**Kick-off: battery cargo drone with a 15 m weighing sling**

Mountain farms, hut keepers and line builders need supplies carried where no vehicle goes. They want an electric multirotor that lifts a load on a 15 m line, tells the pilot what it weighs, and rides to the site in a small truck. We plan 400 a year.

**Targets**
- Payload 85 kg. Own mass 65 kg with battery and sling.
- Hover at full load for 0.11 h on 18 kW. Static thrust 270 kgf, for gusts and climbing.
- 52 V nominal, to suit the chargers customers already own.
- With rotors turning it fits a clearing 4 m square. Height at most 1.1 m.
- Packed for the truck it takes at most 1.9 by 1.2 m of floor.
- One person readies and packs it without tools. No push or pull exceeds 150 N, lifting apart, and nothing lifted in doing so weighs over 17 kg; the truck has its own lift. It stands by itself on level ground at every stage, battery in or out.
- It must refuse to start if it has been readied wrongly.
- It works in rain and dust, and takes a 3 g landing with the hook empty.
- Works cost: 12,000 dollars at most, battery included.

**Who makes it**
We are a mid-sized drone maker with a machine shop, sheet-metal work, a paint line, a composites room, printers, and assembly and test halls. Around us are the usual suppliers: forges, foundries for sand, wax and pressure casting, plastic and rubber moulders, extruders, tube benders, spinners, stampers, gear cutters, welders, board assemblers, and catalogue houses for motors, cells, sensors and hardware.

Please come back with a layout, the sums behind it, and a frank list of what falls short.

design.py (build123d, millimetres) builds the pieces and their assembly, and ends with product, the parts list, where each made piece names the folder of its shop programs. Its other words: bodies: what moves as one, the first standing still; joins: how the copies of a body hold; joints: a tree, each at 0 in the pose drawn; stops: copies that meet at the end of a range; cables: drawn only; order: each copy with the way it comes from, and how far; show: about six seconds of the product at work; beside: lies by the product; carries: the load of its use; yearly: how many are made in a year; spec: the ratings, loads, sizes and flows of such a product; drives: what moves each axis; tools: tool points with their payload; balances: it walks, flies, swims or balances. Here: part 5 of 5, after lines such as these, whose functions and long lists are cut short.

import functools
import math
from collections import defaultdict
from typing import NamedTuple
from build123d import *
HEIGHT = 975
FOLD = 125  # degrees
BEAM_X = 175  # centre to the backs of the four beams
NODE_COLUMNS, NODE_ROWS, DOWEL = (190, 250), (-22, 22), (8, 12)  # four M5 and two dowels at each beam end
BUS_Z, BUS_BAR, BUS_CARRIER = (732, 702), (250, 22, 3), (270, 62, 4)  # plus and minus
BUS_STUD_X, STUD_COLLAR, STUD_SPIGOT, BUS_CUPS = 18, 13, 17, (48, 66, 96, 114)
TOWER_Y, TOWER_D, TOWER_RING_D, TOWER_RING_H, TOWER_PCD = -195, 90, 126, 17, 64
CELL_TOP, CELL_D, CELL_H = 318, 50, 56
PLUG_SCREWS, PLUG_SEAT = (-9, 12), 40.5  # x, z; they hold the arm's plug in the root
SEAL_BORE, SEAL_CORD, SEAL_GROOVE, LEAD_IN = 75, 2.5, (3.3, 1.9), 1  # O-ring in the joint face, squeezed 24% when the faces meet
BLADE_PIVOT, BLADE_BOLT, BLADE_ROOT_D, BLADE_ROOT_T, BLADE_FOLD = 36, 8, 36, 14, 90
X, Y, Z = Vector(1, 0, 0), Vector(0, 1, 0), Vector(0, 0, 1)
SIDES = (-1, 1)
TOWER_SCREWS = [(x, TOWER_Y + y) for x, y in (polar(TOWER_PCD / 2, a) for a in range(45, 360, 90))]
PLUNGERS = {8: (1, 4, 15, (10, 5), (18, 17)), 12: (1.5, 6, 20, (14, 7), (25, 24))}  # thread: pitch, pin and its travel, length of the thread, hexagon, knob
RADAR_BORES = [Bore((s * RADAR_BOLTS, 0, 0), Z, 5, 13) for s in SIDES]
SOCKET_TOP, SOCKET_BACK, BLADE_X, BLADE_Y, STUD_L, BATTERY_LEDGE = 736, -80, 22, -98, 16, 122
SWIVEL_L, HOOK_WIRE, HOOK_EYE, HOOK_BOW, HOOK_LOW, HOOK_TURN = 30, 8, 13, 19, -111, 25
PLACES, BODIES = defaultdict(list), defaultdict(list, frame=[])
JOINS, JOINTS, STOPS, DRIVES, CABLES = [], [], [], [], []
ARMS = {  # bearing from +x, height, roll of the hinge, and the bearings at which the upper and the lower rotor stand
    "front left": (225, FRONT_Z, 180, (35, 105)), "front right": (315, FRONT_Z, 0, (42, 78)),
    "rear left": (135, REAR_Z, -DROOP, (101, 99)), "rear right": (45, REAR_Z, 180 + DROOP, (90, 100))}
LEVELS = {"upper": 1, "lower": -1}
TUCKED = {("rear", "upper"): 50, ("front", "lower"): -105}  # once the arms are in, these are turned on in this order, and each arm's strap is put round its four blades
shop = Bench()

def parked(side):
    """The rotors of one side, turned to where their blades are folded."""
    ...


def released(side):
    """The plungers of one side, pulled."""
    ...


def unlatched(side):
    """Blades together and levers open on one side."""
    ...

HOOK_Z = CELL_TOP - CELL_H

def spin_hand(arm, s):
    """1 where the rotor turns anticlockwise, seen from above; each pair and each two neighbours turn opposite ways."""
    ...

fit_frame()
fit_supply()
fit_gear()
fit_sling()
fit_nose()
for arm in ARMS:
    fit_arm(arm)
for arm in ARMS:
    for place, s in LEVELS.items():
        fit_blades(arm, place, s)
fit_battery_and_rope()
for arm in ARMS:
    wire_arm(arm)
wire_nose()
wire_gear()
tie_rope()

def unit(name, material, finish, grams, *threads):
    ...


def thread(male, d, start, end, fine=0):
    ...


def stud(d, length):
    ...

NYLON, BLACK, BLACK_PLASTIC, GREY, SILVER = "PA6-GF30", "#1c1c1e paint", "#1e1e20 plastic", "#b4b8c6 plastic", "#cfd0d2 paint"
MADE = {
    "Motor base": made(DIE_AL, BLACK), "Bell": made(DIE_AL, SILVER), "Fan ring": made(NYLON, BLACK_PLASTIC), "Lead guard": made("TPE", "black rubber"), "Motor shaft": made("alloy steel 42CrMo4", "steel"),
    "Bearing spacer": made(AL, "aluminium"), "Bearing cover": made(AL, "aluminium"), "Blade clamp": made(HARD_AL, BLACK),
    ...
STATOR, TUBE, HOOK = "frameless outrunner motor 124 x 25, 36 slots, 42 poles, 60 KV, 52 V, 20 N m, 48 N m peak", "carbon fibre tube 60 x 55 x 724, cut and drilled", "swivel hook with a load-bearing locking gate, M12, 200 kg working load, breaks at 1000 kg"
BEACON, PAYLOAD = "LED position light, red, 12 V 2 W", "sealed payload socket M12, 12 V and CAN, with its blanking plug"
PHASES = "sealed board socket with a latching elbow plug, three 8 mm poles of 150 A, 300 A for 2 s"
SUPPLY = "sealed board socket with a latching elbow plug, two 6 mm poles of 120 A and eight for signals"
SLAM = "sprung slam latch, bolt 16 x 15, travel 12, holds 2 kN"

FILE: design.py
SOCKET, SLING = "battery socket with floating blades and four signal contacts, 60 V, 500 A lasting, 900 A for 10 s, M6 studs", "sling of braided polyethylene rope 10 mm x 15 m, 50 kN, with a spliced eye and a welded end ring"
STANDARD = {"Screw": "ISO4762", "Button screw": "ISO7380", "Tapping screw": "TAPPING", "Lock nut": "ISO10511", "Thin nut": "ISO4035", "Clinch nut": "CLINCH", "Washer": "ISO7089", "Wave washer": "DIN137"}
# Machine screws are of class 10.9, zinc-flake coated. Each has a lock nut or, in tapped metal, medium thread locker; so have the stem and the swivel in the load cell. Each BEARING 6003 is bought as 6003-2RS, of clearance C3
BOUGHT = {
    **{name: {"bought": f"{STANDARD[kind]} {size}", "finish": "zinc steel"} for name in PLACES for kind, _, size in [name.rpartition(" ")] if kind in STANDARD},
    "Dowel": {"bought": f"ISO2338 {DOWEL[0]}x{DOWEL[1]}"}, "Magnet": {"bought": "MAGNET 6x3"}, "Joint seal": {"bought": f"ORING {SEAL_BORE}x{SEAL_CORD}"},
    "Lever bolt": unit("shoulder screw 8 x 30, M6, ISO 7379, 12.9", "alloy steel 12.9", "blackened steel", 19, thread(True, 6, (0, 0, -2.5), (0, 0, -11))),
    "Roller bush": unit("wrapped composite bush 10 x 12 x 15", "mild steel strip with sintered bronze and PTFE lining", "tin-plated steel", 3.9),
    **{f"Plunger {part}M{d}": unit(f"index plunger M{d}x{pitch:g}, pin {pin}, travel {pin}, no rest position", "steel", finish, {8: 6, 12: 16}[d], *[thread(True, d, (0, 0, -1), (0, 0, -length), pitch)][:not part])
       for d, (pitch, pin, length, _, _) in PLUNGERS.items() for part, finish in (("", "blackened steel"), ("pin ", BLACK_PLASTIC))},
    "Wave washer M14": unit("wave spring washer 15 x 28 x 0.4, three waves, 1 high when free, 250 N when 0.5 high", "spring steel", "zinc steel", 1.4),
    "Shim": unit("precision shim 17 x 22 x 0.3", "steel", "steel", 0.35),
    "Pitch bolt": unit("shoulder screw 8 x 40, M6, ISO 7379, 12.9", "alloy steel 12.9", "blackened steel", 23, thread(True, 6, (0, 0, -2.5), (0, 0, -11))),
    "Pivot washer": unit("PTFE thrust washer 12.2 x 24 x 1", "PTFE", "#303030 plastic", 0.7),
    "Arm plug": unit("sealed in-line plug and socket, four poles of 120 A and six for signals, with a cable gland and a foot", "PA66, gilt copper", BLACK_PLASTIC, 120,
                     *[thread(False, 3, (PLUG_SCREWS[0], -32, s * PLUG_SCREWS[1]), (PLUG_SCREWS[0], -22, s * PLUG_SCREWS[1])) for s in SIDES]),
    "Phase plug": unit(PHASES, "PA66, gilt copper", BLACK_PLASTIC, 26), "Phase socket": unit(PHASES, "PA66, gilt copper", BLACK_PLASTIC, 16),
    "Supply plug": unit(SUPPLY, "PA66, gilt copper", BLACK_PLASTIC, 22), "Supply socket": unit(SUPPLY, "PA66, gilt copper", BLACK_PLASTIC, 11),
    "Bearing outer": {"bought": "BEARING 6003"}, "Bearing inner": {"bought": "BEARING 6003"},
    "Circlip": {**unit("shaft circlip DIN 471 17 x 1, groove 16.2 x 1.1", "spring steel", "blackened spring steel", 0.83), "flexible": True},
    "Blade bolt": {"bought": f"ISO4762 M{BLADE_BOLT}x40", "finish": "blackened steel"},
    "Gimbal bolt": unit("shoulder screw 10 x 50, M8, ISO 7379, 12.9", "alloy steel 12.9", "blackened steel", 45, thread(True, 8, (0, 0, -2.8), (0, 0, -13))),
    "Thrust washer": unit("nylon friction washer 14.2 x 28 x 1", "PA66", "#303030 plastic", 0.5), "Large washer M6": unit("large washer ISO 7093 M6, 6.4 x 18 x 1.6, A2", "stainless steel 304", "stainless steel", 2.8),
    "Stator stack": unit(STATOR, "laminated silicon steel", "steel", 600), "Stator windings": unit(STATOR, "copper", "copper", 330), "Magnet ring": unit(STATOR, "steel ring with neodymium magnets", "nickel", 385),
    **{name: unit(TUBE, "carbon fibre", "#2a2b2e paint", 500) for name in ("Front tube", "Left rear tube", "Right rear tube")},
    "Hall switch": unit("Hall switch 3.3 V, open drain, in a potted barrel 5 x 13", "PBT", BLACK_PLASTIC, 2),
    "Scanner": unit("360 degree scanning radar, 12 V 12 W", "PC radome, aluminium base", BLACK_PLASTIC, 520, *[thread(False, 4, (x, y - TOWER_Y, 0), (x, y - TOWER_Y, 10)) for x, y in TOWER_SCREWS]),
    "GNSS antenna": unit("RTK helix antenna, M12 neck", "PC", BLACK_PLASTIC, 45, stud(12, 11)),
    "Rod antenna": unit("video link antenna 2.4 and 5.8 GHz, M8 neck", "PC", BLACK_PLASTIC, 28, stud(8, 8)), "Whip antenna": unit("4G whip antenna, M8 neck", "TPU", BLACK_PLASTIC, 24, stud(8, 8)),
    "Beacon": unit(BEACON, "PC", BLACK_PLASTIC, 26, stud(8, 8)), "Beacon lens": unit(BEACON, "PC", "#d8201c plastic", 3),
    "Front radar": unit("millimetre-wave radar 77 GHz, 12 V 5 W", "PC radome, aluminium back", "#121214 plastic", 260), "Camera": unit("pilot camera, 12 V 3 W", "PC, glass", "#121214 plastic", 60),
    **{name: unit(f"{kind} 60 GHz, 12 V 3 W", "PC radome, aluminium back", BLACK_PLASTIC, 120, *[thread(False, b.d, b.at, Vector(b.at) + Z * b.depth) for b in RADAR_BORES])
       for name, kind in (("Radar", "millimetre-wave radar"), ("Low radar", "radar altimeter"))},
    "Payload socket": unit(PAYLOAD, "PA6", "#6c7076 plastic", 16, stud(12, 11)), "Payload plug": unit(PAYLOAD, "TPU", "#e8c410 plastic", 8),
    "Flight computer": unit("sealed flight computer IP67 with two damped IMUs, RTK, video link and three CAN ports, two separate inputs of 18 to 80 V, 15 W, and 12 V out for its sensors", "aluminium", "aluminium", 300),
    "Battery": unit("lithium-ion battery pack 14S, 52 V 47 Ah, 450 A lasting, 820 A for 5 s, with BMS protection, thermistors, CAN, fuse, precharge and power switch", "lithium-ion cells in an aluminium case", "#34363a paint", 16900),
    "Catch body": unit(SLAM, "aluminium", BLACK, 25), "Battery catch": unit(SLAM, "aluminium", BLACK, 22), "Feed fuse": unit("sealed in-line fuse 5 A, 80 V DC, breaks 3 kA", "ceramic", BLACK_PLASTIC, 3),
    "Battery socket": unit(SOCKET, "PA66", BLACK_PLASTIC, 190),
    **{name: unit(SOCKET, "copper", "copper", 95, *[thread(True, 6, (s * BUS_STUD_X, -BEAM_X - BUS_CARRIER[2], z), (s * BUS_STUD_X, -BEAM_X - STUD_L, z)) for s in SIDES]) for name, z in zip(("Plus contact", "Minus contact"), BUS_Z)},
    "Grommet": unit("rubber grommet for a hole of 8, cable 4", "rubber", "black rubber", 0.6), "Tube plug": unit("ribbed rubber plug for a tube 25 x 2.5", "rubber", "black rubber", 2),
    "Port plug": unit("rubber blanking plug with a grip, for a hole of 8", "rubber", "black rubber", 1),
    "Spacer sleeve": unit("aluminium spacer 8 x 5.3 x 26", "aluminium", "aluminium", 2), "Long sleeve": unit("aluminium spacer 8 x 5.3 x 35", "aluminium", "aluminium", 2.7),
    "Solder cup": unit("solder cup terminal for 10 mm2", "brass", "brass", 5),
    "Load cell": unit("tension load cell 500 kg, M12, with amplifier and an inertial sensor for the swing", "aluminium 2024", "aluminium", 240, thread(False, 12, (0, 0, 0), (0, 0, -18)), thread(False, 12, (0, 0, -CELL_H), (0, 0, 18 - CELL_H))),
    "Swivel": unit(HOOK, "alloy steel, hardened", "zinc steel", 85, thread(True, 12, (0, 0, 0), (0, 0, 14))), "Hook": unit(HOOK, "alloy steel, hardened", "zinc steel", 85), "Hook gate": unit(HOOK, "alloy steel, hardened", "zinc steel", 5),
    "Rope": unit(SLING, "rope", "#ff5a0f plastic", 870),
    "Wide strap": unit("hook-and-loop strap 24 mm", "fabric", "white plastic", 4), "Narrow strap": unit("hook-and-loop strap 12 mm", "fabric", "white plastic", 2),
    "Blade strap": unit("elastic hook-and-loop strap 20 mm x 1 m", "fabric", BLACK_PLASTIC, 11),
    "End ring": unit(SLING, "stainless steel 316", "stainless steel", 42)}

PAYLOAD_KG, THRUST_KG = 85, 270


def spun(turns, beyond={}):
    return {(name := f"{arm} {place} rotor"): 360 * turns * spin_hand(arm, s) + beyond.get(name, 0) for arm in ARMS for place, s in LEVELS.items()}


def tucked(end, place):
    return {(name := f"{end} {side} {place} rotor"): spun(3, parked(side))[name] + s * TUCKED[end, place] for s, side in zip(SIDES, ("left", "right"))}


product = {
    "name": "Heavy-lift cargo drone with a 15 m sling",
    "yearly": 400,
    "pieces": {**{name: {"folder": name.lower().replace(" ", "_"), **entry} for name, entry in MADE.items()}, **BOUGHT},
    "bodies": dict(BODIES),
    "joins": JOINS,
    "joints": JOINTS,
    "stops": STOPS,
    "drives": DRIVES,
    "tools": [{"on": "Hook-1", "at": [0, 0, HOOK_Z + HOOK_LOW + HOOK_WIRE / 2], "payload_kg": PAYLOAD_KG}],
    "balances": True,
    "beside": ["Rope-1", "Wide strap-1", "Narrow strap-1", "End ring-1"],
    # Rotors: 164.6 kg hover at 1370 rpm, 14.5 N m a motor and 18.4 kW; 1760 rpm and 24 N m give 270 kgf, with the tips 61 mm up. The drives reach 2500 rpm; flight asks 1900 at most.
    # Rails: 52 V, 350 A in hover; the flight computer holds the sum to 800 A, and to 450 A after 5 s, by the pack's own report over CAN. It runs from the battery (fuse, precharge and the power button,
    #   which cuts every drive) through the socket to the two bus bars, and from their middle cups through the feed fuse to the hub board.
    #   There, behind a surge diode: two 52 V lines to the flight computer, and three 12 V 1 A converters (lights; radars, load cell and the board's logic; payload), each of the five with its own fuse.
    # Motors: each of the eight has its own controller board, fed by a red and a black 10 mm2 lead (45 A in hover, 100 A at full thrust) through the arm's plug and its own supply plug, and three 10 mm2 leads
    #   with the phase plug (90 and 150 A; 300 A for the moment of a step in speed). No brake or encoder: the controller brakes electrically and finds the rotor's angle from the phases' currents and voltages.
    # Throttle: the left and the right motors each have a CAN line that carries nothing else, from the lower controller of one arm past the hub to that of the other; a link in the lower supply plugs
    #   switches in the 120 ohms at both ends. Each controller also has a PWM wire of its own, which it follows if the line fails.
    # Latches: each controller reads one Hall switch, which sees its magnet only when the joint is shut and that lever is down; all eight must, or the aircraft doesn't arm.
    # Start: the scanner bars it while anyone is near. Each controller first turns its rotor slowly and weakly, and one that is blocked stops them all.
    # Hub board: a third CAN line for the battery, rear and low radar, load cell, payload socket and its own microcontroller, which switches the two lamps and the two beacons.
    # Flight computer: scanner, front radar and camera (12 V and data), two GNSS antennas, two rod antennas and the whip (coaxial).
    "cables": CABLES,
    "order": shop.steps,
    "show": [{"light": True, "move": {**spun(1), "sling roll": 20, "sling pitch": 12, "swivel": 90}, "seconds": 1.2, "steady": True},
             {"move": {**spun(2), "sling roll": -20, "sling pitch": -12, "swivel": 180}, "seconds": 1.2, "steady": True},
             {"move": {**spun(3, {**parked("left"), **parked("right")}), "sling roll": 0, "sling pitch": 0, "swivel": 0}, "seconds": 1},
             {"move": {**released("left"), **released("right")}, "seconds": 0.3},
             {"move": {**unlatched("left"), **unlatched("right")}, "seconds": 0.8},
             {"move": {"rear left fold": FOLD, "rear right fold": FOLD}, "seconds": 1},
             {"move": {"front left fold": FOLD, "front right fold": FOLD}, "seconds": 1},
             {"move": {f"{arm} fold lock": 0 for arm in ARMS}, "seconds": 0.2},
             *[{"move": tucked(*rotors), "seconds": 0.4} for rotors in TUCKED]],
    "carries": [{"on": ["Hook-1"], "newtons": round(PAYLOAD_KG * 9.81)}],
    "spec": {"size": [None, None, HEIGHT], "grams": 65000, "volts": 52, "watts": 18000, "run_hours": 0.11,
             "loads": [{"on": "Motor mount-1", "newtons": round(THRUST_KG * 9.81 / len(ARMS)), "way": [0, 0, 1]}]}}
